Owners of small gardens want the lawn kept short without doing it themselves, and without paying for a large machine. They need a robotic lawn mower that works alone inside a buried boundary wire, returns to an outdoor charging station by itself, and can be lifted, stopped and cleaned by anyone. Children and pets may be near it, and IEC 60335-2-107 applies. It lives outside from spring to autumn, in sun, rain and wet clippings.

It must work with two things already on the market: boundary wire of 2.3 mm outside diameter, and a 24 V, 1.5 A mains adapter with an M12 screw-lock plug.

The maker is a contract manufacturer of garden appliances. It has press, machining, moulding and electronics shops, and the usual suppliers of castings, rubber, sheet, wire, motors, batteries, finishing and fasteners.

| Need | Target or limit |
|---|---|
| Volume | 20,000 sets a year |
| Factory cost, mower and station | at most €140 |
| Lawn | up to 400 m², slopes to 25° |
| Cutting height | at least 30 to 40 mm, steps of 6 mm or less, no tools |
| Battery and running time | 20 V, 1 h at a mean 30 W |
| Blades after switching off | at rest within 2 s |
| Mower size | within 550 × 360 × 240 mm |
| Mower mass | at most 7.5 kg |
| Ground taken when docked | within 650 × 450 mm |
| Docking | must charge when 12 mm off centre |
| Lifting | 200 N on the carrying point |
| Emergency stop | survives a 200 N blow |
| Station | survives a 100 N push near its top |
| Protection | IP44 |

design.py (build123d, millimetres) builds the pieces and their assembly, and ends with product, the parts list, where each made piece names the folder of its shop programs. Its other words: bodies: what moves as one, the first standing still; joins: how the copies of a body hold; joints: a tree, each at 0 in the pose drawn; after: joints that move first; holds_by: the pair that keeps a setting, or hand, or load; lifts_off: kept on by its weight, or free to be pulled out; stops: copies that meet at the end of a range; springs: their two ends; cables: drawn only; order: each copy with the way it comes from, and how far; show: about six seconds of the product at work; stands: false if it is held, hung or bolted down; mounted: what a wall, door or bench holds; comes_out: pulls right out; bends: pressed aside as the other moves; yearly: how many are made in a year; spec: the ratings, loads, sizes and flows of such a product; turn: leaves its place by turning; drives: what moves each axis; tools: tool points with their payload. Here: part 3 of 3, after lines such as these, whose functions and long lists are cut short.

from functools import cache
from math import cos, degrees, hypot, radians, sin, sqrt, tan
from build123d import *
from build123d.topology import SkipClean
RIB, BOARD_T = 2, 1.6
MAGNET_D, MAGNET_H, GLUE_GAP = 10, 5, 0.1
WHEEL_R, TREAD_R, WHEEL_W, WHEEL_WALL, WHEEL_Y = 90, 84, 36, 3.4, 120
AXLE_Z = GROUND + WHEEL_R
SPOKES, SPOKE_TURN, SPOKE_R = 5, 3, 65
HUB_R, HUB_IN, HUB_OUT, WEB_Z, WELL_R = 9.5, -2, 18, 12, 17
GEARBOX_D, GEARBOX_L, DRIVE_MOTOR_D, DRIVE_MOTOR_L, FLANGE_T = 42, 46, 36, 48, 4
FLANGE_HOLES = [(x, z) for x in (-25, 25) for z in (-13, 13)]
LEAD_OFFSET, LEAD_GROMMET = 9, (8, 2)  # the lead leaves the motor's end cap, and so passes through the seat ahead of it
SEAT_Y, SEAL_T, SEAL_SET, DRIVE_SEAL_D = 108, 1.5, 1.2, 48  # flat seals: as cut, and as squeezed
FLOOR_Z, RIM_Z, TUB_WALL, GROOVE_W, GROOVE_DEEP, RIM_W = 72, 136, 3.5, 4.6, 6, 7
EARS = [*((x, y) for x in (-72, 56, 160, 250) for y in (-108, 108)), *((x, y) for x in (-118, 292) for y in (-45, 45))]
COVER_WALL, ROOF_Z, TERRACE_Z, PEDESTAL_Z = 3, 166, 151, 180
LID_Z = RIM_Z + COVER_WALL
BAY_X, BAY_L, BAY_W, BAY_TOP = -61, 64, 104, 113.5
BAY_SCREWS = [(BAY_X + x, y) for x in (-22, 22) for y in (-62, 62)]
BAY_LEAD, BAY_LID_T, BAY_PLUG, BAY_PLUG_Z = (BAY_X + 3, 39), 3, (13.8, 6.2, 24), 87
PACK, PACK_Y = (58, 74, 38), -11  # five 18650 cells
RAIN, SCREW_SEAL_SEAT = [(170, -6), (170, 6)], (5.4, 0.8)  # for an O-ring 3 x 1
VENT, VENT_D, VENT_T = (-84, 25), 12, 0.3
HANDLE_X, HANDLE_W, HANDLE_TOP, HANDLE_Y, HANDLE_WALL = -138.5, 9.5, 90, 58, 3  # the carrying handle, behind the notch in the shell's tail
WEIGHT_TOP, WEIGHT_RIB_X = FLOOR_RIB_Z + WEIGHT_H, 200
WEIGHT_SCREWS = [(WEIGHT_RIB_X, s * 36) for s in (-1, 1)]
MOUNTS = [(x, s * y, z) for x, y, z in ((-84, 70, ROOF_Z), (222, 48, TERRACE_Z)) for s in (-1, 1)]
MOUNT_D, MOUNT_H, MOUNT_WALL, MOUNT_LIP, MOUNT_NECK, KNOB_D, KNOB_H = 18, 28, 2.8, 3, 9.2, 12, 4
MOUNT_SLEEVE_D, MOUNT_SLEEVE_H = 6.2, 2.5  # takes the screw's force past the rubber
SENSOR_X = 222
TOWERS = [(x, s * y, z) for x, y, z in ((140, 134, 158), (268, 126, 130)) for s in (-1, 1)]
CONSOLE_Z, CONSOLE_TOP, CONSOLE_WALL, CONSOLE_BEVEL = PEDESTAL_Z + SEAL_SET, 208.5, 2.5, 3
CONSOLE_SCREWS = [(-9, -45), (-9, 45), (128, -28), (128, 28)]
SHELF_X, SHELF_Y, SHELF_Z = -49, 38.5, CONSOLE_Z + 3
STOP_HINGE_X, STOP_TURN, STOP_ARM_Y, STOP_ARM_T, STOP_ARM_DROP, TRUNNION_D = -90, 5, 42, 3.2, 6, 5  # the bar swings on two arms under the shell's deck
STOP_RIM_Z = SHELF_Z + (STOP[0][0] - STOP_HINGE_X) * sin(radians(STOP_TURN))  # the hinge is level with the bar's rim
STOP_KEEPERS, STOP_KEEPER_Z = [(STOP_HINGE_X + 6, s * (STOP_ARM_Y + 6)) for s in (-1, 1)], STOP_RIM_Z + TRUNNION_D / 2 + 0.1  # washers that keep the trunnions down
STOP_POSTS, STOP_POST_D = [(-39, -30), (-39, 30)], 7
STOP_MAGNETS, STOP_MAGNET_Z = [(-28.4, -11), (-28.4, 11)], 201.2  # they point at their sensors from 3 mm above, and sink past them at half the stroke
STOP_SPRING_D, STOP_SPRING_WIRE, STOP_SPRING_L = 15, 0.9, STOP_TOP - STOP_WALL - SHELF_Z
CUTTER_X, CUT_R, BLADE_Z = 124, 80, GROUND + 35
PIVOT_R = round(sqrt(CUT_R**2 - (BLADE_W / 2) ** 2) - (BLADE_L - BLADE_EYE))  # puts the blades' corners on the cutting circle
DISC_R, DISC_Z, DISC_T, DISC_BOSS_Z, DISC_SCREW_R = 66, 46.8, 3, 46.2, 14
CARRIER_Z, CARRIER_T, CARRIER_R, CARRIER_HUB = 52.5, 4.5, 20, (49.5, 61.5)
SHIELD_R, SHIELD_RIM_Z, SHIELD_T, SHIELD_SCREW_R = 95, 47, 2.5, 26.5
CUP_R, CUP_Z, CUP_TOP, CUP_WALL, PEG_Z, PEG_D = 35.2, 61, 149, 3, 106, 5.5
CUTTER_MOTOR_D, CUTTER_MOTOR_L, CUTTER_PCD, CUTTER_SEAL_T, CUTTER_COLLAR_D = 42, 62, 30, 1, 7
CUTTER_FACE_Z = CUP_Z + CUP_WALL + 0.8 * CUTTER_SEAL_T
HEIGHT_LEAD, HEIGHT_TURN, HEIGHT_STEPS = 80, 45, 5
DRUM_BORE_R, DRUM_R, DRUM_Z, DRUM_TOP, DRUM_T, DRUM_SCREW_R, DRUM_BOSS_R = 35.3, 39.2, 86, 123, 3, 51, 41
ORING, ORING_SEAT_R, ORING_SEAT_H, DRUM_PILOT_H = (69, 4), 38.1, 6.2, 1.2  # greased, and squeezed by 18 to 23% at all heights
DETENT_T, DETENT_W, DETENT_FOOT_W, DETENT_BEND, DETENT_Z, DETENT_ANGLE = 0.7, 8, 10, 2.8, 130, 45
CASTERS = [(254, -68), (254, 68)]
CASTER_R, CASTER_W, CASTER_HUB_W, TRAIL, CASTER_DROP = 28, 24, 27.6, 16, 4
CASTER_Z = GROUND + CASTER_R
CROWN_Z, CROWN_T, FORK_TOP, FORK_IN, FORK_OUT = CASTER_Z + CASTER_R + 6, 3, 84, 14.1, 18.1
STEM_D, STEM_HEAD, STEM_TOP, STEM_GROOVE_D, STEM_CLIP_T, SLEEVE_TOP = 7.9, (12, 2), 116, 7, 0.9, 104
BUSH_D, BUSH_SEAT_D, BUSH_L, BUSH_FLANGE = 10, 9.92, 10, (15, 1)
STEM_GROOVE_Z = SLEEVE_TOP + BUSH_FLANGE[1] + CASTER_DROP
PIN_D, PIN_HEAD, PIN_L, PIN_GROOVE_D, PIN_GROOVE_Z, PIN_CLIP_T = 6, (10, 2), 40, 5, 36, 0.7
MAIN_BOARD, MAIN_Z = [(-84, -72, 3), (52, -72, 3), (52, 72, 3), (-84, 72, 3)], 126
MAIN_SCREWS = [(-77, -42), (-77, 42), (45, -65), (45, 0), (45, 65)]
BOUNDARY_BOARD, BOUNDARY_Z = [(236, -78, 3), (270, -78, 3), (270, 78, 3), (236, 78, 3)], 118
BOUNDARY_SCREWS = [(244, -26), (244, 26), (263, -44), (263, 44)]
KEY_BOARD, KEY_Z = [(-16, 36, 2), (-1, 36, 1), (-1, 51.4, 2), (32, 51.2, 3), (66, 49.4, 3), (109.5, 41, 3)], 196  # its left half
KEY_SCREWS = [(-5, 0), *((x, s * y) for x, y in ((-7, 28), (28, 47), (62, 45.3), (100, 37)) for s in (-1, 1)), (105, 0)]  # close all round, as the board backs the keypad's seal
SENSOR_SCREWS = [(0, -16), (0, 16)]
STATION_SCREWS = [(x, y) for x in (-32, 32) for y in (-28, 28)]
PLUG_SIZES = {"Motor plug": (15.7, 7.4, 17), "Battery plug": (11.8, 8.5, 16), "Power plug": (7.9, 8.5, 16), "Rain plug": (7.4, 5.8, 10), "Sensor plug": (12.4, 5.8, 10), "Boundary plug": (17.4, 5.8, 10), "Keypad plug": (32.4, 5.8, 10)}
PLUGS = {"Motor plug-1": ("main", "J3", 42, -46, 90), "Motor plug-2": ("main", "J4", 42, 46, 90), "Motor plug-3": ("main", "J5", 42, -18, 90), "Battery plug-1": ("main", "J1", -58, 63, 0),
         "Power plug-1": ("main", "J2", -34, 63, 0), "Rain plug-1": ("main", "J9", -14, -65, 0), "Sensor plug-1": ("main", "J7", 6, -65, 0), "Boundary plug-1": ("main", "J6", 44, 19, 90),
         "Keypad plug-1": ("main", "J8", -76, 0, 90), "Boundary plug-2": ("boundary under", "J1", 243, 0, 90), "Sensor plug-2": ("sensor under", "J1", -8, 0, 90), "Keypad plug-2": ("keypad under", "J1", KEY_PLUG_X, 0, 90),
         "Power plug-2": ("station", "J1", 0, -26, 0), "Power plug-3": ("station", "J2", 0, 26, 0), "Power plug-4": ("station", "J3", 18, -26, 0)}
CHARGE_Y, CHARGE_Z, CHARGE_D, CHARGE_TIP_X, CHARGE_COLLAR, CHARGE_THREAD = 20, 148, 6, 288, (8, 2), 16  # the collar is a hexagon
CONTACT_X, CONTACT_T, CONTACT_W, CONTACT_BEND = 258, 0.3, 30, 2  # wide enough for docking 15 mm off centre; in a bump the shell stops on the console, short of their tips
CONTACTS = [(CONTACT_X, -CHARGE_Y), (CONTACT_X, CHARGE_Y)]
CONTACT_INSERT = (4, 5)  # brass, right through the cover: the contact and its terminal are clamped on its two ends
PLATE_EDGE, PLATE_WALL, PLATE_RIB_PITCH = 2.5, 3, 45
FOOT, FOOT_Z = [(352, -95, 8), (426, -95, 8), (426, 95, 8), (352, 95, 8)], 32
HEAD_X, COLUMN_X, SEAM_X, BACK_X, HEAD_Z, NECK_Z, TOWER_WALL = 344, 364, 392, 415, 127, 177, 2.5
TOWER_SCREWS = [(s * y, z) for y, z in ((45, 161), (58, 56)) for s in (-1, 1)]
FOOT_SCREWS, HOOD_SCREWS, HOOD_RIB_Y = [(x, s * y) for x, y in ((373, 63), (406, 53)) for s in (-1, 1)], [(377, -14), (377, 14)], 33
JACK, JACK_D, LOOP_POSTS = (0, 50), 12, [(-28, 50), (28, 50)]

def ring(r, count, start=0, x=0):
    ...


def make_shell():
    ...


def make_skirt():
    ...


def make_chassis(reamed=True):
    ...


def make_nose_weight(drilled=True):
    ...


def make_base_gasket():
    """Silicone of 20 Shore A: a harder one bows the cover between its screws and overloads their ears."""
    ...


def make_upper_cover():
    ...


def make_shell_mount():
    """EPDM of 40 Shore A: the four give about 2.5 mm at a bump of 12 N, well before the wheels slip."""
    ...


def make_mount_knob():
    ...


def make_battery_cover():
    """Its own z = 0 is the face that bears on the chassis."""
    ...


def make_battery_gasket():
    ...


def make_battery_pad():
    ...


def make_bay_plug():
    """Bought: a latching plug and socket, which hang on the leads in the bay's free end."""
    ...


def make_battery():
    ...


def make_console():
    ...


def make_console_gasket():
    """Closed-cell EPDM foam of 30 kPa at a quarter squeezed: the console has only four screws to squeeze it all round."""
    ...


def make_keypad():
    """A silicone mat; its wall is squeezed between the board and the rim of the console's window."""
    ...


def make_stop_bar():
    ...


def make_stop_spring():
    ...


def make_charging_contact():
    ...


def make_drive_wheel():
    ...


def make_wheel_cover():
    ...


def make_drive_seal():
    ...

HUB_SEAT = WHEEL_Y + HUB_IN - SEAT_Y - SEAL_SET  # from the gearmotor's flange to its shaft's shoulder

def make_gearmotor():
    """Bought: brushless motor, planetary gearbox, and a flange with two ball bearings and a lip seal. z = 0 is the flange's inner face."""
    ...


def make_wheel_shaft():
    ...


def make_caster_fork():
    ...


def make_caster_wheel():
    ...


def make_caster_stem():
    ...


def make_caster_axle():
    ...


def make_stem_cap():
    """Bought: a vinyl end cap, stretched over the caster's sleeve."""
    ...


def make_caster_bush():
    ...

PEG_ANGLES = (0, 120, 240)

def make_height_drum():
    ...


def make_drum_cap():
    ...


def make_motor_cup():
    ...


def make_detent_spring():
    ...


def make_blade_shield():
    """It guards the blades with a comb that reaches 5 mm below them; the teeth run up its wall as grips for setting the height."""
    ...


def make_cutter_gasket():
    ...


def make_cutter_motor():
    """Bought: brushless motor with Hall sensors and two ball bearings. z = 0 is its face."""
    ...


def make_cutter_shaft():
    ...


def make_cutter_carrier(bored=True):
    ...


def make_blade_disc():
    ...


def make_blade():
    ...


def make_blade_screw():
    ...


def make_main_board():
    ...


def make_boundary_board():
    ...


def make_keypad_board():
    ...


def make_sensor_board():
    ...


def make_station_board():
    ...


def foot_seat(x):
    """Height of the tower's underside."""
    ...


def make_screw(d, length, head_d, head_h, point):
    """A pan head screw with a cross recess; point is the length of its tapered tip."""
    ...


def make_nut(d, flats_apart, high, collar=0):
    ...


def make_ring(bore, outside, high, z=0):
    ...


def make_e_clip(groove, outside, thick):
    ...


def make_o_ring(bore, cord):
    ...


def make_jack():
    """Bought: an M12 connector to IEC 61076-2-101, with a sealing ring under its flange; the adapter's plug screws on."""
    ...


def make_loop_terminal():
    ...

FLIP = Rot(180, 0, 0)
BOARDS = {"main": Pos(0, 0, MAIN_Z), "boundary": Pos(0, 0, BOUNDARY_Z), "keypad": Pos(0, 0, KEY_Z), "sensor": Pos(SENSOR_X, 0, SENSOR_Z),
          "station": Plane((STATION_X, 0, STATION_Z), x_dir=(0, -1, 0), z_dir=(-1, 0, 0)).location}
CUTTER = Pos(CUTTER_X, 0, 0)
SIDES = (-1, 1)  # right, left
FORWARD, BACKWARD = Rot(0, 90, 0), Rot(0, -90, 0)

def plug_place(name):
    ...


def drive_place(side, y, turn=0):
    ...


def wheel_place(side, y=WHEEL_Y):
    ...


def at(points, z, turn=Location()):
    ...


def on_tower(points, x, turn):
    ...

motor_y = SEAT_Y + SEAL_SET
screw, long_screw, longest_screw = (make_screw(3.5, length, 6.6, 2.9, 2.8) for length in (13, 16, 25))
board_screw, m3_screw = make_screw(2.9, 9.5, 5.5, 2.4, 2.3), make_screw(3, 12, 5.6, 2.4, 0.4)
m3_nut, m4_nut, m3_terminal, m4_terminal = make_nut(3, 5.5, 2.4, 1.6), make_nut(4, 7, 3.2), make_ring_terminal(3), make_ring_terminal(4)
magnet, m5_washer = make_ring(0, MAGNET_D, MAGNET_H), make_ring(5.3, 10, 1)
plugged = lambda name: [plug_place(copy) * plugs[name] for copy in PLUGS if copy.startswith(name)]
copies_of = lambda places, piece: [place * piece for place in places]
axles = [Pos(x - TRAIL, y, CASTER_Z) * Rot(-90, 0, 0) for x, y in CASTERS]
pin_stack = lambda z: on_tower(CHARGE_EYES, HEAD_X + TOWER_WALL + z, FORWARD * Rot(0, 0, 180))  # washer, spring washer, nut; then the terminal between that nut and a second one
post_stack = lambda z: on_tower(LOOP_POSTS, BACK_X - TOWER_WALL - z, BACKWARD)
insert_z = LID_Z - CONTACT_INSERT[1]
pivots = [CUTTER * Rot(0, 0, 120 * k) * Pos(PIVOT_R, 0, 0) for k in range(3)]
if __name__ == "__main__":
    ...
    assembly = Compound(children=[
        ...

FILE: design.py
        *copies_of(pin_stack(0), make_ring(4.3, 9, 0.8)),  # Pin washer
        *copies_of(pin_stack(0.8), make_ring(4.3, 9, 0.5)),  # Pin spring washer
        *copies_of(pin_stack(1.3) + post_stack(0), m4_nut),  # Station nut
        *copies_of(pin_stack(4.5) + post_stack(3.2), m4_terminal),  # Station terminal
        *copies_of(pin_stack(5.3) + post_stack(4), m4_nut),  # Terminal nut
        *copies_of(on_tower(LOOP_POSTS, BACK_X, FORWARD), make_loop_terminal()),  # Loop terminal
        Pos(BACK_X, *JACK) * FORWARD * make_jack(),  # Supply socket-1
        Pos(BACK_X - TOWER_WALL, *JACK) * BACKWARD * make_nut(JACK_D, 18, 6),  # Socket nut-1
        BOARDS["station"] * make_station_board(),  # Station board-1
        *copies_of([BOARDS["station"] * place for place in at(STATION_SCREWS, BOARD_T)], board_screw),  # Station board screw
        *copies_of(on_tower(TOWER_SCREWS, SEAM_X - 3, BACKWARD), screw),  # Tower screw
        *copies_of(at(HOOD_SCREWS, NECK_Z - TOWER_WALL - 0.18, FLIP), screw),  # Hood screw
        *copies_of(at(FOOT_SCREWS, FOOT_Z - PLATE_WALL, FLIP), make_screw(5, 12, 9.5, 3.7, 0.6)),  # Foot screw
        *copies_of([Pos(x, y, foot_seat(x) + TOWER_WALL) for x, y in FOOT_SCREWS], make_nut(5, 8, 4.7)),  # Foot nut
        make_chassis(),  # Chassis-1
        make_nose_weight(),  # Nose weight-1
        *copies_of(at(WEIGHT_SCREWS, WEIGHT_TOP), m5_washer),  # Weight washer
        *copies_of(at(WEIGHT_SCREWS, WEIGHT_TOP + 1), longest_screw),  # Weight screw
        *copies_of([drive_place(s, SEAT_Y) for s in SIDES], make_drive_seal()),  # Drive seal
        *copies_of([drive_place(s, motor_y) for s in SIDES], make_gearmotor()),  # Wheel gearmotor
        *copies_of([wheel_place(s, motor_y) for s in SIDES], make_wheel_shaft()),  # Wheel shaft
        *copies_of([drive_place(s, motor_y) * place for s in SIDES for place in at(FLANGE_HOLES, FLANGE_T)], long_screw),  # Gearmotor screw
        *copies_of([wheel_place(s) for s in SIDES], make_drive_wheel()),  # Drive wheel
        *copies_of([wheel_place(s, WHEEL_Y + HUB_OUT) for s in SIDES], make_ring(8.4, 16, 1.6)),  # Wheel washer
        *copies_of([wheel_place(s, WHEEL_Y + HUB_OUT + 1.6) for s in SIDES], make_nut(8, 13, 6.8, 2.4)),  # Wheel nut
        *copies_of([wheel_place(s) * Rot(0, 0, SPOKE_TURN) for s in SIDES], make_wheel_cover()),  # Wheel cover
        *copies_of(at(CASTERS, FORK_TOP + BUSH_FLANGE[1]) + at(CASTERS, SLEEVE_TOP, FLIP), make_caster_bush()),  # Caster bush
        *copies_of(at(CASTERS, 0), make_caster_fork()),  # Caster fork
        *copies_of(at(CASTERS, 0), make_caster_stem()),  # Caster stem
        *copies_of(at(CASTERS, STEM_TOP - 2), make_ring(0, 4, 2)),  # Lift magnet
        *copies_of(at(CASTERS, STEM_GROOVE_Z), make_e_clip(STEM_GROOVE_D, 14, STEM_CLIP_T)),  # Stem clip
        *copies_of(at(CASTERS, SLEEVE_TOP), make_stem_cap()),  # Stem cap
        *copies_of(axles, make_caster_wheel()),  # Caster wheel
        *copies_of([place * Pos(0, 0, -17.9) for place in axles], make_caster_axle()),  # Caster axle
        *copies_of([place * Pos(0, 0, PIN_GROOVE_Z - 17.9) for place in axles], make_e_clip(PIN_GROOVE_D, 11, PIN_CLIP_T)),  # Axle clip
        CUTTER * Pos(0, 0, DRUM_Z - ORING_SEAT_H + ORING[1] / 2) * make_o_ring(*ORING),  # Cup seal-1
        CUTTER * make_height_drum(),  # Height drum-1
        CUTTER * make_drum_cap(),  # Drum cap-1
        *copies_of([CUTTER * Rot(0, 0, 60 + angle) for angle in PEG_ANGLES], make_detent_spring()),  # Detent spring
        *copies_of(at(ring(DRUM_SCREW_R, 3, 0, CUTTER_X), DRUM_Z + DRUM_T), screw),  # Drum screw
        *copies_of(at(ring(DRUM_BOSS_R, 3, 60, CUTTER_X), DRUM_TOP + DRUM_T + DETENT_T), screw),  # Cap screw
        CUTTER * make_motor_cup(),  # Motor cup-1
        CUTTER * Pos(0, 0, CUP_Z + CUP_WALL) * make_cutter_gasket(),  # Cutter gasket-1
        CUTTER * Pos(0, 0, CUTTER_FACE_Z) * make_cutter_motor(),  # Cutter motor-1
        CUTTER * Pos(0, 0, CUTTER_FACE_Z) * make_cutter_shaft(),  # Cutter shaft-1
        *copies_of(at(ring(CUTTER_PCD / 2, 4, 45, CUTTER_X), CUP_Z, FLIP), make_screw(4, 10, 7.6, 2.2, 0.5)),  # Cutter motor screw
        CUTTER * make_blade_shield(),  # Blade shield-1
        *copies_of(at(ring(SHIELD_SCREW_R, 3, 0, CUTTER_X), CUP_Z - SHIELD_T, FLIP), screw),  # Shield screw
        CUTTER * make_cutter_carrier(),  # Cutter carrier-1
        CUTTER * Pos(0, 0, CARRIER_HUB[0] - 1.6) * make_ring(6.4, 12, 1.6),  # Cutter washer-1
        CUTTER * Pos(0, 0, CARRIER_HUB[0] - 1.6) * FLIP * make_nut(6, 10, 5.2, 1.8),  # Cutter nut-1
        CUTTER * make_blade_disc(),  # Blade disc-1
        *copies_of(at(ring(DISC_SCREW_R, 3, 60, CUTTER_X), CARRIER_Z - 3.5, FLIP), make_screw(4, 8, 8, 3.1, 0.5)),  # Disc screw
        *copies_of([place * Pos(0, 0, DISC_BOSS_Z) * FLIP for place in pivots], make_ring(4, 5, 8, -8)),  # Blade insert
        *copies_of([place * Pos(0, 0, DISC_BOSS_Z) * FLIP for place in pivots], make_blade_screw()),  # Blade screw
        *copies_of([place * Pos(0, 0, BLADE_Z) for place in pivots], make_blade()),  # Blade
        Pos(BAY_X, PACK_Y, BAY_TOP - PACK[2]) * make_battery(),  # Battery-1
        Pos(*BAY_LEAD, BAY_PLUG_Z) * make_bay_plug(),  # Bay plug-1
        Pos(0, 0, FLOOR_Z) * make_battery_pad(),  # Battery pad-1
        Pos(0, 0, FLOOR_Z) * make_battery_gasket(),  # Battery gasket-1
        Pos(0, 0, FLOOR_Z) * make_battery_cover(),  # Battery cover-1
        *copies_of(at(BAY_SCREWS, FLOOR_Z - BAY_LID_T, FLIP), screw),  # Battery screw
        BOARDS["main"] * make_main_board(),  # Main board-1
        *copies_of(at(MAIN_SCREWS, MAIN_Z + BOARD_T), board_screw),  # Main board screw
        BOARDS["boundary"] * make_boundary_board(),  # Boundary board-1
        *copies_of(at(BOUNDARY_SCREWS, BOUNDARY_Z + BOARD_T), board_screw),  # Boundary board screw
        BOARDS["sensor"] * make_sensor_board(),  # Sensor board-1
        *copies_of([BOARDS["sensor"] * place for place in at(SENSOR_SCREWS, 0, FLIP)], board_screw),  # Sensor board screw
        BOARDS["keypad"] * make_keypad_board(),  # Keypad board-1
        *copies_of(at(KEY_SCREWS, KEY_Z, FLIP), board_screw),  # Keypad board screw
        *plugged("Motor plug"),  # Motor plug
        *plugged("Battery plug"),  # Battery plug
        *plugged("Power plug"),  # Power plug
        *plugged("Rain plug"),  # Rain plug
        *plugged("Sensor plug"),  # Sensor plug
        *plugged("Boundary plug"),  # Boundary plug
        *plugged("Keypad plug"),  # Keypad plug
        Pos(0, 0, RIM_Z - GROOVE_DEEP) * make_base_gasket(),  # Base gasket-1
        make_upper_cover(),  # Upper cover-1
        Pos(*VENT, ROOF_Z - COVER_WALL - VENT_T) * make_ring(0, VENT_D, VENT_T),  # Vent-1
        *copies_of(at(EARS, LID_Z), screw),  # Cover screw
        *copies_of(at(RAIN, PEDESTAL_Z - 0.4), make_o_ring(3, 1)),  # Screw seal
        *copies_of(at(CONTACTS, LID_Z), make_ring(3, *CONTACT_INSERT, -CONTACT_INSERT[1])),  # Contact insert
        *copies_of(at(CONTACTS, LID_Z - 0.4), make_o_ring(CONTACT_INSERT[0], 1)),  # Insert seal
        *copies_of(at(CONTACTS, LID_Z), make_charging_contact()),  # Charging contact
        *copies_of(at(CONTACTS, LID_Z + CONTACT_T), m3_screw),  # Contact screw
        *copies_of(at(RAIN, PEDESTAL_Z), make_screw(3, 10, 7.5, 2.35, 0.4)),  # Rain electrode
        *copies_of(at(CONTACTS, insert_z, Rot(0, 180, 0)) + at(RAIN, PEDESTAL_Z - COVER_WALL, Rot(0, 180, 0)), m3_terminal),  # Cover terminal
        *copies_of(at(CONTACTS, insert_z - 0.8, FLIP) + at(RAIN, PEDESTAL_Z - COVER_WALL - 0.8, FLIP), m3_nut),  # Cover nut
        Pos(0, 0, PEDESTAL_Z) * make_console_gasket(),  # Console gasket-1
        make_console(),  # Console-1
        *copies_of(at(CONSOLE_SCREWS, PEDESTAL_Z - COVER_WALL, FLIP), screw),  # Console screw
        make_keypad(),  # Keypad-1
        make_stop_bar(),  # Stop bar-1
        *copies_of(at(STOP_POSTS, SHELF_Z), make_stop_spring()),  # Stop spring

        *copies_of(at(STOP_MAGNETS, STOP_MAGNET_Z, Pos(-MAGNET_H / 2, 0, 0) * FORWARD), magnet),  # Stop magnet
        *copies_of(at(STOP_POSTS, CONSOLE_Z - 1), m5_washer),  # Stop washer
        *copies_of(at(STOP_POSTS, CONSOLE_Z - 1, FLIP), longest_screw),  # Stop screw
        *copies_of(at(STOP_KEEPERS, STOP_KEEPER_Z), m5_washer),  # Hinge washer
        *copies_of(at(STOP_KEEPERS, STOP_KEEPER_Z + 1), screw),  # Hinge screw
        *copies_of([Pos(x, y, z) for x, y, z in MOUNTS], make_shell_mount()),  # Shell mount
        *copies_of([Pos(x, y, z + MOUNT_SLEEVE_H) for x, y, z in MOUNTS], m5_washer),  # Mount washer
        *copies_of([Pos(x, y, z + MOUNT_SLEEVE_H + 1) for x, y, z in MOUNTS], screw),  # Mount screw
        *copies_of([Pos(x, y, z + MOUNT_H - MOUNT_LIP) for x, y, z in MOUNTS], make_mount_knob()),  # Mount knob
        *copies_of([Pos(x, y, z + MOUNT_H - MOUNT_LIP - KNOB_H) * FLIP for x, y, z in MOUNTS], screw),  # Knob screw
        make_shell(),  # Shell-1
        Pos(SENSOR_X, 0, TERRACE_Z + 3) * magnet,  # Shell magnet-1
        make_skirt(),  # Skirt-1
        *copies_of([Pos(x, y, z - 3) * FLIP for x, y, z in TOWERS], screw),  # Skirt screw
    ])


def each(name, *numbers):
    return [f"{name}-{k}" for k in numbers]


def every(name, count):
    return each(name, *range(1, count + 1))


def made(name, material, finish, **more):
    return {name: {"folder": name.lower().replace(" ", "_"), "material": material, "finish": finish, **more}}


def bought(what, *names, **more):
    return {name: {"bought": what, **more} for name in names}


def put(copies, way, travel):
    return {"put": [copies] if isinstance(copies, str) else copies, "from": way, "travel": travel}


def thread(male, d, pitch, start, end):
    return {"male": male, "d": d, "pitch": pitch, "from": start, "to": end}


UP, DOWN, AHEAD, BEHIND, LEFT, RIGHT = [0, 0, 1], [0, 0, -1], [1, 0, 0], [-1, 0, 0], [0, 1, 0], [0, -1, 0]
RED, DARK, BLACK, GREY = "#f01e14 plastic", "#38383a plastic", "#1e1e20 plastic", "#a4a4a6 plastic"
NAMES = {1: "right", 2: "left"}
SHAFT_END, CUTTER_END = HUB_SEAT + HUB_OUT - HUB_IN, CARRIER_HUB[0] - CUTTER_FACE_Z
GEARMOTOR = "brushless motor 18 V 15 W with planetary gearbox 120:1 and Hall sensors"
CUTTER_MOTOR = "brushless motor 18 V 40 W, 3300 rpm, with Hall sensors"


def plugs_on(board):
    return [name for name, spot in PLUGS.items() if spot[0].split()[0] == board]


def fitted(board, way, screws):
    """The steps that put a board in, with its sockets."""
    name = f"{board.capitalize()} board"
    sockets = [put(plug, list(Plane(plug_place(plug)).z_dir), 20) for plug in plugs_on(board)]
    return [{"group": name, "steps": [{"put": [f"{name}-1"]}, *sockets]}, put(f"@{name}", way, 70), put(every(f"{name} screw", screws), way, 20)]


def caster_steps(k):
    return [{"group": f"{NAMES[k]} caster", "steps": [{"put": [f"Caster fork-{k}"]}, put(f"Caster stem-{k}", DOWN, 90), put(f"Lift magnet-{k}", UP, 10), put(f"Caster wheel-{k}", DOWN, 60),
                                                       put(f"Caster axle-{k}", RIGHT, 45), put(f"Axle clip-{k}", BEHIND, 20)]},
            put(f"@{NAMES[k]} caster", DOWN, 60), put(f"Stem clip-{k}", BEHIND, 12), put(f"Stem cap-{k}", UP, 45)]


def drive_steps(k, way):
    return [put(f"Drive seal-{k}", way, 10), put([f"Wheel gearmotor-{k}", f"Wheel shaft-{k}"], way, 100), put(each("Gearmotor screw", *range(4 * k - 3, 4 * k + 1)), way, 20)]


def wheel_steps(k, way):
    return [put(f"{name}-{k}", way, 45) for name in ("Drive wheel", "Wheel washer", "Wheel nut", "Wheel cover")]


def plug_end(name, aside=0):
    """Where a cable leaves its plug."""
    return (plug_place(name) * Pos(aside, 0, PLUG_SIZES[name.rpartition("-")[0]][2])).position


def over(name, z, aside=0):
    """The last corner of a cable that drops into an upright plug, and its end."""
    end = plug_end(name, aside)
    return (end.X, end.Y, z), end


def cable(d, colour, *way, body="chassis"):
    """A cable along straight runs, bent round each corner at four diameters, or what the runs allow."""
    way = [Vector(p) for p in way]
    runs = [b - a for a, b in zip(way, way[1:])]
    spots = [(way[0], runs[0])]
    for k, (a, b) in enumerate(zip(runs, runs[1:])):
        reach = min(4 * d * tan(radians(a.get_angle(b)) / 2), a.length * (0.49 if k else 0.98), b.length * (0.49 if k < len(runs) - 2 else 0.98))
        spots += [(way[k + 1] - a.normalized() * reach, a), (way[k + 1] + b.normalized() * reach, b)]
    spots.append((way[-1], runs[-1]))
    kept = [spot for spot, after in zip(spots[1:], spots[2:]) if (after[0] - spot[0]).length > d and (spot[0] - way[0]).length > d]
    return {"d": d, "finish": f"{colour} rubber", "through": [[body, [round(v, 2) for v in p], [round(v, 3) for v in run.normalized()]] for p, run in (spots[0], *kept, spots[-1])]}


def cutter_cable():
    """It arches over the cup, with slack for the cutting height."""
    lead = cable(4.5, "black", *over("Motor plug-3", 166)[::-1], (72, -40, 166))
    lead["through"] += [["cutter", [CUTTER_X - 18, -8, 163], [0.8, 0.6, 0]], ["cutter", [CUTTER_X, 0, CUTTER_FACE_Z + CUTTER_MOTOR_L], DOWN]]
    return lead


def battery_cables(aside, d, colour):
    """One of the pack's own leads to the plug in the bay, and the supply cable's from there to the board."""
    x, y, low = BAY_LEAD[0] + aside, BAY_LEAD[1], BAY_PLUG_Z - 7.5
    return [cable(d, colour, (x, PACK_Y + PACK[1] / 2, low), (x, y, low), (x, y, BAY_PLUG_Z)),
            cable(d, colour, (x, y, BAY_PLUG_Z + BAY_PLUG[2]), (x, y, 120), (x, 84, 120), (x, 84, 154), *over("Battery plug-1", 154, aside))]


def station_cables(s, colour):
    """One pole each of the supply, the charging pins and the boundary loop."""
    turn_x, (post_y, post_z) = COLUMN_X + 10, LOOP_POSTS[s > 0]
    into = lambda name: ((turn_x, *tuple(plug_end(name, -2 * s))[1:]), plug_end(name, -2 * s))
    pin_x, post_x = HEAD_X + TOWER_WALL + 6, BACK_X - TOWER_WALL - 4.7
    return [cable(2, colour, (BACK_X - 13, 2 * s, JACK[1]), (turn_x, 2 * s, JACK[1]), *into("Power plug-2"), body="station"),
            cable(2, colour, (pin_x, s * CHARGE_Y, CHARGE_Z + 12), (pin_x, s * CHARGE_Y, CHARGE_Z + 21), (turn_x - 6, s * 8, CHARGE_Z + 19), *into("Power plug-3"), body="station"),
            cable(1.8, "green", (post_x, post_y, post_z + 12), (post_x, post_y, post_z + 20), (turn_x - 2, post_y + s * 8, post_z + 17), *into("Power plug-4"), body="station")]


def rolled(distance, r):
    return round(degrees(distance / r))


def driving(back, turn=0, ahead=0):
    arc, swing = radians(turn) * (WHEEL_Y + WHEEL_W / 2), radians(turn) * hypot(*CASTERS[0])
    return {"travel.slide": back + ahead, "travel.turn": turn, **{f"{NAMES[k]} wheel": rolled(ahead - back - s * arc, WHEEL_R) for k, s in zip(NAMES, SIDES)},
            **{f"{side} roller": rolled(back + swing + ahead, CASTER_R) for side in NAMES.values()}}


def swivelled(angle):
    return {f"{side} caster.turn": angle for side in NAMES.values()}


OFF_DOCK, RUN = 560, 300
POLES = ((1, "red"), (-1, "black"))  # plus is the left pin and the left contact, and pin 1 of each plug
MOTOR_LEAD_Y = SEAT_Y + SEAL_SET - GEARBOX_L - DRIVE_MOTOR_L - LEAD_GROMMET[1]
BATTERY_LEADS = ((-4, 2.2, "red"), (0, 2.2, "black"), (4, 1.4, "white"))

product = {
    "name": "Robotic lawn mower with charging station",
    "yearly": 20000,
    "pieces": {
        **made("Shell", "ASA", RED), **made("Skirt", "PP", DARK), **made("Chassis", "PP-GF30", BLACK), **made("Upper cover", "PC-ABS", BLACK), **made("Nose weight", "cast iron", "black paint"),
        **made("Base gasket", "silicone", "white rubber"), **made("Shell mount", "rubber EPDM", "black rubber"), **made("Mount knob", "acetal (POM)", "white plastic"),
        **made("Console", "ASA", "#48484a plastic"), **made("Console gasket", "foam", "black foam"), **made("Keypad", "silicone", "#555557 rubber"),
        **made("Stop bar", "ASA", RED), **made("Stop spring", "stainless steel 304", "stainless steel"),
        **made("Drive wheel", "PP-GF30", "#2a2a2c plastic"), **made("Wheel cover", "ASA", GREY), **made("Drive seal", "rubber NBR", "black rubber"),
        **made("Caster fork", "PA6-GF30", BLACK), **made("Caster wheel", "PP", BLACK),
        **made("Caster stem", "stainless steel 304", "stainless steel"), **made("Caster axle", "stainless steel 304", "stainless steel"),
        **made("Height drum", "acetal (POM)", BLACK), **made("Drum cap", "acetal (POM)", BLACK), **made("Motor cup", "PA6-GF30", BLACK),
        **made("Detent spring", "stainless spring steel 301", "stainless steel", flexible=True), **made("Blade shield", "PP", BLACK), **made("Cutter gasket", "rubber NBR", "black rubber"),
        **made("Cutter carrier", "aluminium A380", "aluminium", threads=[thread(False, 4, 0.7, [x, y, CARRIER_Z], [x, y, CARRIER_Z + CARRIER_T]) for x, y in ring(DISC_SCREW_R, 3, 60)]),
        **made("Blade disc", "PA6-GF30", BLACK), **made("Blade", "stainless steel 420", "stainless steel"),
        **made("Battery cover", "PP-GF30", BLACK), **made("Battery gasket", "silicone", "white rubber"), **made("Battery pad", "foam", "dark grey foam"),
        **made("Charging contact", "stainless spring steel 301", "stainless steel", flexible=True),
        **{k: v for name in BOARDS for k, v in made(f"{name.capitalize()} board", "FR4", "green plastic").items()},
        **made("Station plate", "PP-GF30", "#303032 plastic"), **made("Tower front", "ASA", DARK), **made("Tower back", "ASA", DARK), **made("Hood", "ASA", "#4a4a4c plastic"),
        **made("Charging head", "ASA", BLACK), **made("Charging pin", "brass C260", "nickel", threads=[thread(True, 4, 0.7, [0, 0, -CHARGE_THREAD], [0, 0, -1])]),
        **bought(GEARMOTOR, "Wheel gearmotor", material="steel", finish="zinc steel", grams=620),
        **bought(GEARMOTOR, "Wheel shaft", material="steel", finish="steel", grams=65, threads=[thread(True, 8, 1.25, [0, 0, SHAFT_END], [0, 0, SHAFT_END + 13])]),
        **bought(CUTTER_MOTOR, "Cutter motor", material="steel", finish="zinc steel", grams=420, threads=[thread(False, 4, 0.7, [x, y, 0], [x, y, 8]) for x, y in ring(CUTTER_PCD / 2, 4, 45)]),
        **bought(CUTTER_MOTOR, "Cutter shaft", material="steel", finish="steel", grams=42, threads=[thread(True, 6, 1, [0, 0, CUTTER_END], [0, 0, CUTTER_END - 9.5])]),
        **bought("lithium-ion battery pack 20 V 2 Ah, five 18650 cells with protection board and thermistor", "Battery", material="plastic", finish="blue plastic", grams=300),
        **bought("Mini-Fit Jr 3-pin 9 A wire-to-wire connector", "Bay plug", material="PA6", finish="white plastic", grams=3),
        **bought("self-adhesive vent membrane 12 mm, waterproof", "Vent", material="plastic", finish="white plastic", grams=0.05),
        **bought("flanged plain bearing 8 x 10 x 10, polymer", "Caster bush", material="acetal (POM)", finish="grey plastic", grams=0.6),
        **bought("soft vinyl rubber end cap 16 x 20", "Stem cap", material="rubber", finish="black rubber", grams=1.6),
        **bought("stainless shoulder screw M4 x 7, shoulder 6 x 1.2, with locking patch", "Blade screw", material="stainless steel", finish="stainless steel", grams=2.3, threads=[thread(True, 4, 0.7, [0, 0, 0], [0, 0, -7])]),
        **{name: {"bought": what, "material": "stainless steel", "finish": "stainless steel", "grams": 1, "threads": [thread(True, 3, 0.5, [0, 0, 0], [0, 0, -length])]} for name, what, length in (
            ("Contact screw", "stainless self-sealing screw M3 x 12", 12), ("Rain electrode", "stainless pan head screw with collar M3 x 10, DIN 967", 10))},
        **bought("sealed screw-lock panel connector M12, 4 A, IP67", "Supply socket", material="brass", finish="nickel", grams=14, threads=[thread(True, JACK_D, 1, [0, 0, 0], [0, 0, -10])]),
        **bought("binding post M4, 30 V 6 A", "Loop terminal", material="brass", finish="black plastic", grams=5, threads=[thread(True, 4, 0.7, [0, 0, 0], [0, 0, -11])]),
        **bought("crimp ring terminal M3", "Cover terminal", material="copper", finish="tin", grams=0.5), **bought("crimp ring terminal M4", "Station terminal", material="copper", finish="tin", grams=0.7),
        **{name: {"bought": f"{what} connector, header with plug", "material": "PA6", "finish": "white plastic", "grams": grams} for name, what, grams in (
            ("Motor plug", "Micro-Fit 8-pin 5 A", 3), ("Battery plug", "JST VH 3-pin 10 A", 2), ("Power plug", "JST VH 2-pin 10 A", 1.5), ("Rain plug", "JST XH 2-pin", 0.5),
            ("Sensor plug", "JST XH 4-pin", 0.7), ("Boundary plug", "JST XH 6-pin", 1), ("Keypad plug", "JST XH 12-pin", 2))},
        **bought("TAPPING 3.5x13", *(f"{n} screw" for n in ("Tower", "Drum", "Cap", "Shield", "Battery", "Cover", "Console", "Mount", "Knob", "Skirt", "Hood", "Hinge")), finish="stainless steel"),
        **{f"{name} screw": {"bought": f"TAPPING 3.5x{length}", "finish": "stainless steel"} for name, length in (("Gearmotor", 16), ("Stop", 25), ("Weight", 25))},
        **bought("TAPPING 2.9x9.5", *(f"{name.capitalize()} board screw" for name in BOARDS)),
        **{name: {"bought": what, "finish": "stainless steel"} for name, what in (
            ("Disc screw", "ISO7045 M4x8"), ("Cutter motor screw", "ISO7380 M4x10"),  # both are bought with a locking patch
            ("Foot screw", "ISO7045 M5x12"), ("Cover nut", "ISO10511 M3"), ("Station nut", "ISO4032 M4"), ("Terminal nut", "ISO4032 M4"), ("Foot nut", "ISO4032 M5"), ("Socket nut", "ISO4035 M12x1"),
            ("Pin washer", "ISO7089 M4"), ("Pin spring washer", "DIN137 M4"), ("Hinge washer", "ISO7089 M5"), ("Wheel nut", "ISO7040 M8"), ("Cutter nut", "ISO7040 M6"),
            ("Wheel washer", "ISO7089 M8"), ("Cutter washer", "ISO7089 M6"), ("Stop washer", "ISO7089 M5"), ("Mount washer", "ISO7089 M5"), ("Weight washer", "ISO7089 M5"), ("Stem clip", "DIN6799 7"), ("Axle clip", "DIN6799 5"))},
        **bought("INSERT M4x8", "Blade insert"), **bought("INSERT M3x5", "Contact insert"), **bought("ORING 69x4", "Cup seal"), **bought("ORING 3x1", "Screw seal"), **bought("ORING 4x1", "Insert seal"),
        **bought("MAGNET 10x5", "Stop magnet", "Shell magnet"), **bought("MAGNET 4x2", "Lift magnet"),
    },
    "bodies": {
        "station": ["Station plate-1"],
        "chassis": [*(f"{n}-1" for n in ("Chassis", "Nose weight", "Upper cover", "Base gasket", "Console", "Console gasket", "Keypad", "Cup seal", "Height drum", "Drum cap", "Battery", "Battery pad",
                                         "Battery gasket", "Battery cover", "Bay plug", "Vent", "Main board", "Boundary board", "Sensor board", "Keypad board")),
                    *(c for n in ("Drive seal", "Wheel gearmotor", "Stem cap", "Charging contact", "Contact screw", "Contact insert", "Insert seal", "Rain electrode", "Screw seal",
                                  "Sensor board screw", "Stop spring", "Hinge washer", "Hinge screw", "Weight washer", "Weight screw") for c in every(n, 2)),
                    *(c for n in ("Caster bush", "Battery screw", "Boundary board screw", "Cover terminal", "Cover nut", "Console screw", "Shell mount", "Mount washer", "Mount screw") for c in every(n, 4)),
                    *every("Gearmotor screw", 8), *every("Drum screw", 3), *every("Cap screw", 3), *every("Detent spring", 3), *every("Main board screw", 5), *every("Keypad board screw", len(KEY_SCREWS)), *every("Cover screw", len(EARS)),
                    *(plug for plug in PLUGS if plug not in plugs_on("station"))],
        "shell": ["Shell-1", "Skirt-1", "Shell magnet-1", *every("Skirt screw", 4), *every("Mount knob", 4), *every("Knob screw", 4)],
        "stop bar": ["Stop bar-1", *every("Stop magnet", 2), *every("Stop washer", 2), *every("Stop screw", 2)],
        "cutter": ["Motor cup-1", "Cutter gasket-1", "Cutter motor-1", "Blade shield-1", *every("Cutter motor screw", 4), *every("Shield screw", 3)],
        "disc": ["Cutter shaft-1", "Cutter carrier-1", "Cutter washer-1", "Cutter nut-1", "Blade disc-1", *every("Disc screw", 3), *every("Blade insert", 3), *every("Blade screw", 3)],
        **{f"blade {k}": [f"Blade-{k}"] for k in (1, 2, 3)},
        **{f"{side} wheel": [f"{n}-{k}" for n in ("Wheel shaft", "Drive wheel", "Wheel washer", "Wheel nut", "Wheel cover")] for k, side in NAMES.items()},
        **{f"{side} caster": [f"{n}-{k}" for n in ("Caster fork", "Caster stem", "Lift magnet", "Stem clip", "Caster axle", "Axle clip")] for k, side in NAMES.items()},
        **{f"{side} roller": [f"Caster wheel-{k}"] for k, side in NAMES.items()},
    },
    "joins": [
        *([f"Caster bush-{k}", "Chassis-1", "press"] for k in range(1, 5)),
        *([f"Blade insert-{k}", "Blade disc-1", "press"] for k in range(1, 4)), *([f"Contact insert-{k}", "Upper cover-1", "press"] for k in NAMES),  # knurled, and melted in
        *(pair for k in NAMES for pair in ([f"Caster stem-{k}", f"Caster fork-{k}", "press"], [f"Lift magnet-{k}", f"Caster stem-{k}", "glue"],
                                           [f"Stem cap-{k}", "Chassis-1", "press"], [f"Wheel cover-{k}", f"Drive wheel-{k}", "snap"], [f"Stop magnet-{k}", "Stop bar-1", "glue"])),
        ["Shell magnet-1", "Shell-1", "glue"], ["Vent-1", "Upper cover-1", "glue"],
        ["Cup seal-1", "Chassis-1", "press"], ["Battery gasket-1", "Battery cover-1", "press"],  # these rings are only squeezed into a seat and stretched on a spigot
        *([plug, f"{board.capitalize()} board-1", "solder"] for board in BOARDS for plug in plugs_on(board)),
    ],
    "joints": [
        {"name": "travel", "type": "turn-slide", "on": "station", "moves": "chassis", "at": [0, 0, AXLE_Z], "axis": BEHIND, "about": UP, "range": {"slide": [0, OFF_DOCK + RUN], "turn": [-180, 180]},
         "comes_out": True, "lifts_off": True, "after": {"travel.slide": OFF_DOCK}},
        *({"name": f"{NAMES[k]} wheel", "type": "hinge", "on": "chassis", "moves": f"{NAMES[k]} wheel", "at": [0, s * WHEEL_Y, AXLE_Z], "axis": LEFT} for k, s in zip(NAMES, SIDES)),
        {"name": "cutting height", "type": "screw", "on": "chassis", "moves": "cutter", "at": [CUTTER_X, 0, PEG_Z], "axis": UP, "pitch": HEIGHT_LEAD, "range": [-HEIGHT_TURN, HEIGHT_TURN], "holds_by": ["Detent spring-1", "Motor cup-1"]},
        {"name": "blade disc", "type": "hinge", "on": "cutter", "moves": "disc", "at": [CUTTER_X, 0, CARRIER_Z], "axis": UP},
        *({"name": f"blade {k + 1}", "type": "hinge", "on": "disc", "moves": f"blade {k + 1}", "at": [x, y, BLADE_Z], "axis": UP} for k, (x, y) in enumerate(ring(PIVOT_R, 3, 0, CUTTER_X))),
        # A caster swivels without end. The ground holds it up against its bush; it drops onto its clip when the mower is lifted
        *({"name": f"{NAMES[k]} caster", "type": "turn-slide", "on": "chassis", "moves": f"{NAMES[k]} caster", "at": [x, y, FORK_TOP], "axis": UP, "range": {"slide": [-CASTER_DROP, 0], "turn": [-180, 180]},
           "holds_by": "load", "after": {"travel.slide": OFF_DOCK}} for k, (x, y) in zip(NAMES, CASTERS)),
        *({"name": f"{NAMES[k]} roller", "type": "hinge", "on": f"{NAMES[k]} caster", "moves": f"{NAMES[k]} roller", "at": [x - TRAIL, y, CASTER_Z], "axis": LEFT} for k, (x, y) in zip(NAMES, CASTERS)),
        {"name": "stop", "type": "hinge", "on": "chassis", "moves": "stop bar", "at": [STOP_HINGE_X, 0, STOP_RIM_Z], "axis": LEFT, "range": [0, STOP_TURN]},
        # The shell has no guide: its four rubber mounts bend, sideways as well, and centre it again
        {"name": "shell float", "type": "turn-slide", "on": "chassis", "moves": "shell", "at": [(MOUNTS[0][0] + MOUNTS[-1][0]) / 2, 0, ROOF_Z + MOUNT_H], "axis": AHEAD, "about": UP,
         "range": {"slide": [-5, 5], "turn": [-1, 1]}, "after": {"travel.slide": OFF_DOCK}},
    ],
    "stops": [{"joint": "stop", "at": 0, "between": ["Stop washer-1", "Console-1"]}, {"joint": "stop", "at": STOP_TURN, "between": ["Stop bar-1", "Console-1"]},
              *({"joint": "cutting height", "at": s * HEIGHT_TURN, "between": ["Motor cup-1", "Height drum-1"]} for s in SIDES),
              *({"joint": f"{side} caster.slide", "at": end, "between": pair} for k, side in NAMES.items()
                for end, pair in ((0, [f"Caster fork-{k}", f"Caster bush-{k}"]), (-CASTER_DROP, [f"Stem clip-{k}", f"Caster bush-{k + 2}"])))],
    "springs": [{"copy": f"Stop spring-{k + 1}", "from": ["chassis", [x, y, SHELF_Z]], "to": ["stop bar", [x, y, SHELF_Z + STOP_SPRING_L]]} for k, (x, y) in enumerate(STOP_POSTS)],
    "bends": [*([leaf, "Motor cup-1"] for leaf in every("Detent spring", 3)), *([f"Charging contact-{k}", f"Charging pin-{k}"] for k in NAMES), *([f"Shell mount-{k}", other] for k in range(1, 5) for other in ("Shell-1", f"Mount knob-{k}", f"Knob screw-{k}"))],
    "drives": [*({"joint": f"{side} wheel", "by": [f"Wheel gearmotor-{k}", f"Wheel shaft-{k}"], "rated": 2.5, "peak": 4.5, "speed": 192} for k, side in NAMES.items()),
               {"joint": "blade disc", "by": ["Cutter motor-1", "Cutter shaft-1"], "rated": 0.1, "peak": 0.12, "speed": 19800}],
    "tools": [{"on": "Blade disc-1", "at": [CUTTER_X, 0, BLADE_Z], "payload_kg": 0}],
    # Rails: PACK, 15 to 21 V from the battery, 7 A fuse. VM from PACK through the main switch, a FET. 5 V, 0.5 A from VM (TPS5430). 3.3 V, 0.15 A from 5 V (AMS1117).
    #   Dock, 24 V 1.5 A: adapter, supply socket, station board (3 A fuse), charging pins, contacts, main board J2 (3 A fuse, charge switch), charger (CN3765: 1.2 A, then 21 V), PACK.
    # Battery: the bay's plug, then J1, by two leads and the thermistor's. Each motor has one cable of three phases and five Hall leads.
    #   Right and left motor, 1.6 A at peak torque: a DRV8313 each (2.5 A, limited to 2 A), J3 and J4. Cutter motor, 3 A at peak torque: a DRV8316 (8 A, limited to 3.5 A), J5.
    #   Whenever the cutter's driver is off, three FETs short its windings through 0.47 ohm each, and stop the disc within 1.5 s (IEC 60335-2-107 allows 2 s).
    # STOP: two Hall switches on the keypad board, J8. Either one clears a latch that shuts off all three drivers, until the keys start the mower anew. Keys and lamps: J8.
    #   The lift sensors clear the same latch, and so does the tilt sensor beyond 35 degrees.
    # The power key or the dock closes the main switch; the controller holds it, and lets go to switch off. Off, the pack gives less than 0.2 mA.
    # Wire coils and lift sensors: J6. Bump sensor, three axes: J7. Rain electrodes: J9. Tilt sensor and radio: on the main board. Boundary loop: station board J3.
    "cables": [
        *(lead for pole in BATTERY_LEADS for lead in battery_cables(*pole)),
        *(cable(4.5, "black", (0, s * MOTOR_LEAD_Y, z), (0, -s * 4, z), (34, s * 5, z), (78, s * 46, z), (78, s * 46, 163), *over(f"Motor plug-{k}", 163))
          for k, s in zip(NAMES, SIDES) for z in [AXLE_Z - s * LEAD_OFFSET]),
        cutter_cable(),
        cable(3.5, "grey", *over("Boundary plug-2", 92)[::-1], (214, 62, 92), (66, 62, 92), (66, 62, 154), *over("Boundary plug-1", 154)),
        cable(3.6, "grey", *over("Sensor plug-2", 112)[::-1], (170, -62, 112), (66, -62, 112), (66, -62, 153), *over("Sensor plug-1", 153)),
        cable(4.8, "grey", *over("Keypad plug-2", 157)[::-1], (0, 44, 157), (-46, 44, 157), *over("Keypad plug-1", 157)),  # its loop lets the cover be raised
        *(cable(1.5, "blue", (x - 11, y, z), (x - 20, y, z), (138, -44, 157 + s), (100, -74, 157 + s), *over("Rain plug-1", 157 + s, 1.25 * s))
          for s, (x, y) in zip(SIDES, RAIN) for z in [PEDESTAL_Z - COVER_WALL - 1.5]),
        *(cable(2, colour, (CONTACT_X - 11, s * CHARGE_Y, z), (CONTACT_X - 22, s * CHARGE_Y, z), (226, 30, 126 + s), (170, 76, 126 + s), (70, 80, 126 + s), (20, 80, 155 + s), *over("Power plug-1", 155 + s, -2 * s))
          for s, colour in POLES for z in [LID_Z - CONTACT_INSERT[1] - 1.5]),
        *(lead for s, colour in POLES for lead in station_cables(s, colour)),
    ],
    "order": [
        {"put": ["Station plate-1"]},
        {"group": "tower", "steps": [
            {"put": ["Tower front-1"]}, put("Charging head-1", BEHIND, 20), put(every("Charging pin", 2), BEHIND, 20),
            *(put(every(name, 2), AHEAD, 60) for name in ("Pin washer", "Pin spring washer", "Station nut", "Station terminal", "Terminal nut", "Foot nut")),
            {"group": "tower back", "steps": [
                {"put": ["Tower back-1"]}, put(["Supply socket-1", *every("Loop terminal", 2)], AHEAD, 20), put("Socket nut-1", BEHIND, 30),
                *(put(each(name, 3, 4), BEHIND, 30) for name in ("Station nut", "Station terminal", "Terminal nut", "Foot nut")), *fitted("station", BEHIND, 4)]},
            put("@tower back", AHEAD, 50), put(every("Tower screw", 4), BEHIND, 70), put("Hood-1", UP, 30), put(every("Hood screw", 2), DOWN, 160)]},
        put("@tower", UP, 30), put(every("Foot screw", len(FOOT_SCREWS)), DOWN, 50),
        {"group": "mower", "steps": [
            {"put": ["Chassis-1"]}, put(each("Caster bush", 1, 2), DOWN, 25), put(each("Caster bush", 3, 4), UP, 50),
            put("Cup seal-1", UP, 60), put("Height drum-1", UP, 60), put(every("Drum screw", 3), UP, 70),
            {"group": "cutter", "steps": [{"put": ["Motor cup-1"]}, put("Cutter gasket-1", UP, 90), put(["Cutter motor-1", "Cutter shaft-1"], UP, 110), put(every("Cutter motor screw", 4), DOWN, 30)]},
            put("@cutter", UP, 120), put("Drum cap-1", UP, 50), put(every("Detent spring", 3), UP, 30), put(every("Cap screw", 3), UP, 40),
            put("Nose weight-1", UP, 70), put(every("Weight washer", 2), UP, 40), put(every("Weight screw", 2), UP, 60),
            *drive_steps(1, RIGHT), *drive_steps(2, LEFT), *caster_steps(1), *caster_steps(2), *fitted("boundary", UP, 4), *fitted("main", UP, 5),
            {"group": "cover", "steps": [
                {"put": ["Upper cover-1"]}, put("Vent-1", DOWN, 40), put(every("Contact insert", 2), UP, 15), put([*every("Insert seal", 2), *every("Screw seal", 2)], UP, 10),
                put(every("Charging contact", 2), UP, 20), put([*every("Contact screw", 2), *every("Rain electrode", 2)], UP, 20),
                put(every("Cover terminal", 4), DOWN, 50), put(every("Cover nut", 4), DOWN, 50), *fitted("sensor", DOWN, 2), put("Console gasket-1", UP, 20),
                {"group": "console", "steps": [
                    {"put": ["Console-1"]}, put("Keypad-1", DOWN, 40), *fitted("keypad", DOWN, len(KEY_SCREWS)), put(every("Stop spring", 2), UP, 40),
                    {"group": "stop bar", "steps": [{"put": ["Stop bar-1"]}, put(every("Stop magnet", 2), DOWN, 30)]},
                    put("@stop bar", UP, 40), put(every("Stop washer", 2), DOWN, 10), put(every("Stop screw", 2), DOWN, 20)]},
                put("@console", UP, 30), put(every("Console screw", 4), DOWN, 60), put(every("Hinge washer", 2), UP, 10), put(every("Hinge screw", 2), UP, 20),
                put(every("Shell mount", 4), UP, 20), put(every("Mount washer", 4), UP, 40), put(every("Mount screw", 4), UP, 50)]},
            put("Base gasket-1", UP, 30), put("@cover", UP, 40), put(every("Cover screw", len(EARS)), UP, 50),
            *wheel_steps(1, RIGHT), *wheel_steps(2, LEFT),
            put("Blade shield-1", DOWN, 30), put(every("Shield screw", 3), DOWN, 30), put("Cutter carrier-1", DOWN, 30), put("Cutter washer-1", DOWN, 20), put("Cutter nut-1", DOWN, 20),
            {"group": "disc", "steps": [{"put": ["Blade disc-1"]}, put(every("Blade insert", 3), DOWN, 15), put(every("Blade", 3), DOWN, 15), put(every("Blade screw", 3), DOWN, 15)]},
            put("@disc", DOWN, 30), put(every("Disc screw", 3), DOWN, 20),
            put("Battery-1", DOWN, 50), put("Bay plug-1", DOWN, 50),
            {"group": "battery cover", "steps": [{"put": ["Battery cover-1"]}, put(["Battery pad-1", "Battery gasket-1"], UP, 15)]},
            put("@battery cover", DOWN, 20), put(every("Battery screw", 4), DOWN, 20),
            {"group": "shell", "steps": [{"put": ["Shell-1"]}, put("Shell magnet-1", DOWN, 100), put(every("Mount knob", 4), DOWN, 130), put(every("Knob screw", 4), DOWN, 140),
                                         put("Skirt-1", DOWN, 100), put(every("Skirt screw", 4), DOWN, 140)]},
            put("@shell", UP, 200)]},
        put("@mower", BEHIND, 470),
    ],
    "show": [
        {"move": {**driving(60), **swivelled(180)}, "seconds": 0.5}, {"move": driving(OFF_DOCK), "seconds": 1.3},
        {"move": {**driving(OFF_DOCK, 180), **swivelled(90)}, "seconds": 1.3},
        {"move": {"cutting height": -HEIGHT_TURN, **swivelled(0)}, "seconds": 0.5},
        {"move": {**driving(OFF_DOCK, 180, RUN), "blade disc": 3600}, "seconds": 1.6, "steady": True},
        {"move": {"shell float.slide": -5, "blade disc": 3960, **{f"blade {k}": -60 for k in (1, 2, 3)}}, "seconds": 0.3},
        {"move": {"shell float.slide": 0, "stop": STOP_TURN, "blade disc": 4080}, "seconds": 0.4}, {"move": {"stop": 0}, "seconds": 0.3},
    ],
    "stands": False, "mounted": ["Station plate-1"],  # the plate is pegged to the lawn
    "spec": {"grams": 6500 + 1200, "volts": 20, "watts": 30, "ip": 44, "run_hours": 1,
             "loads": [*({"joint": f"{side} wheel", "newton_metres": 4.5} for side in NAMES.values()),  # a blocked wheel
                       {"on": "Chassis-1", "newtons": 200, "way": UP, "at": [HANDLE_X + HANDLE_W / 2, 0, FLOOR_Z]},  # three times its weight on the handle
                       {"on": "Stop bar-1", "newtons": 200, "way": DOWN}, {"on": "Tower front-1", "newtons": 100, "way": AHEAD, "at": [HEAD_X, 0, NECK_Z - 8]}]},  # a palm's blow, a push
}
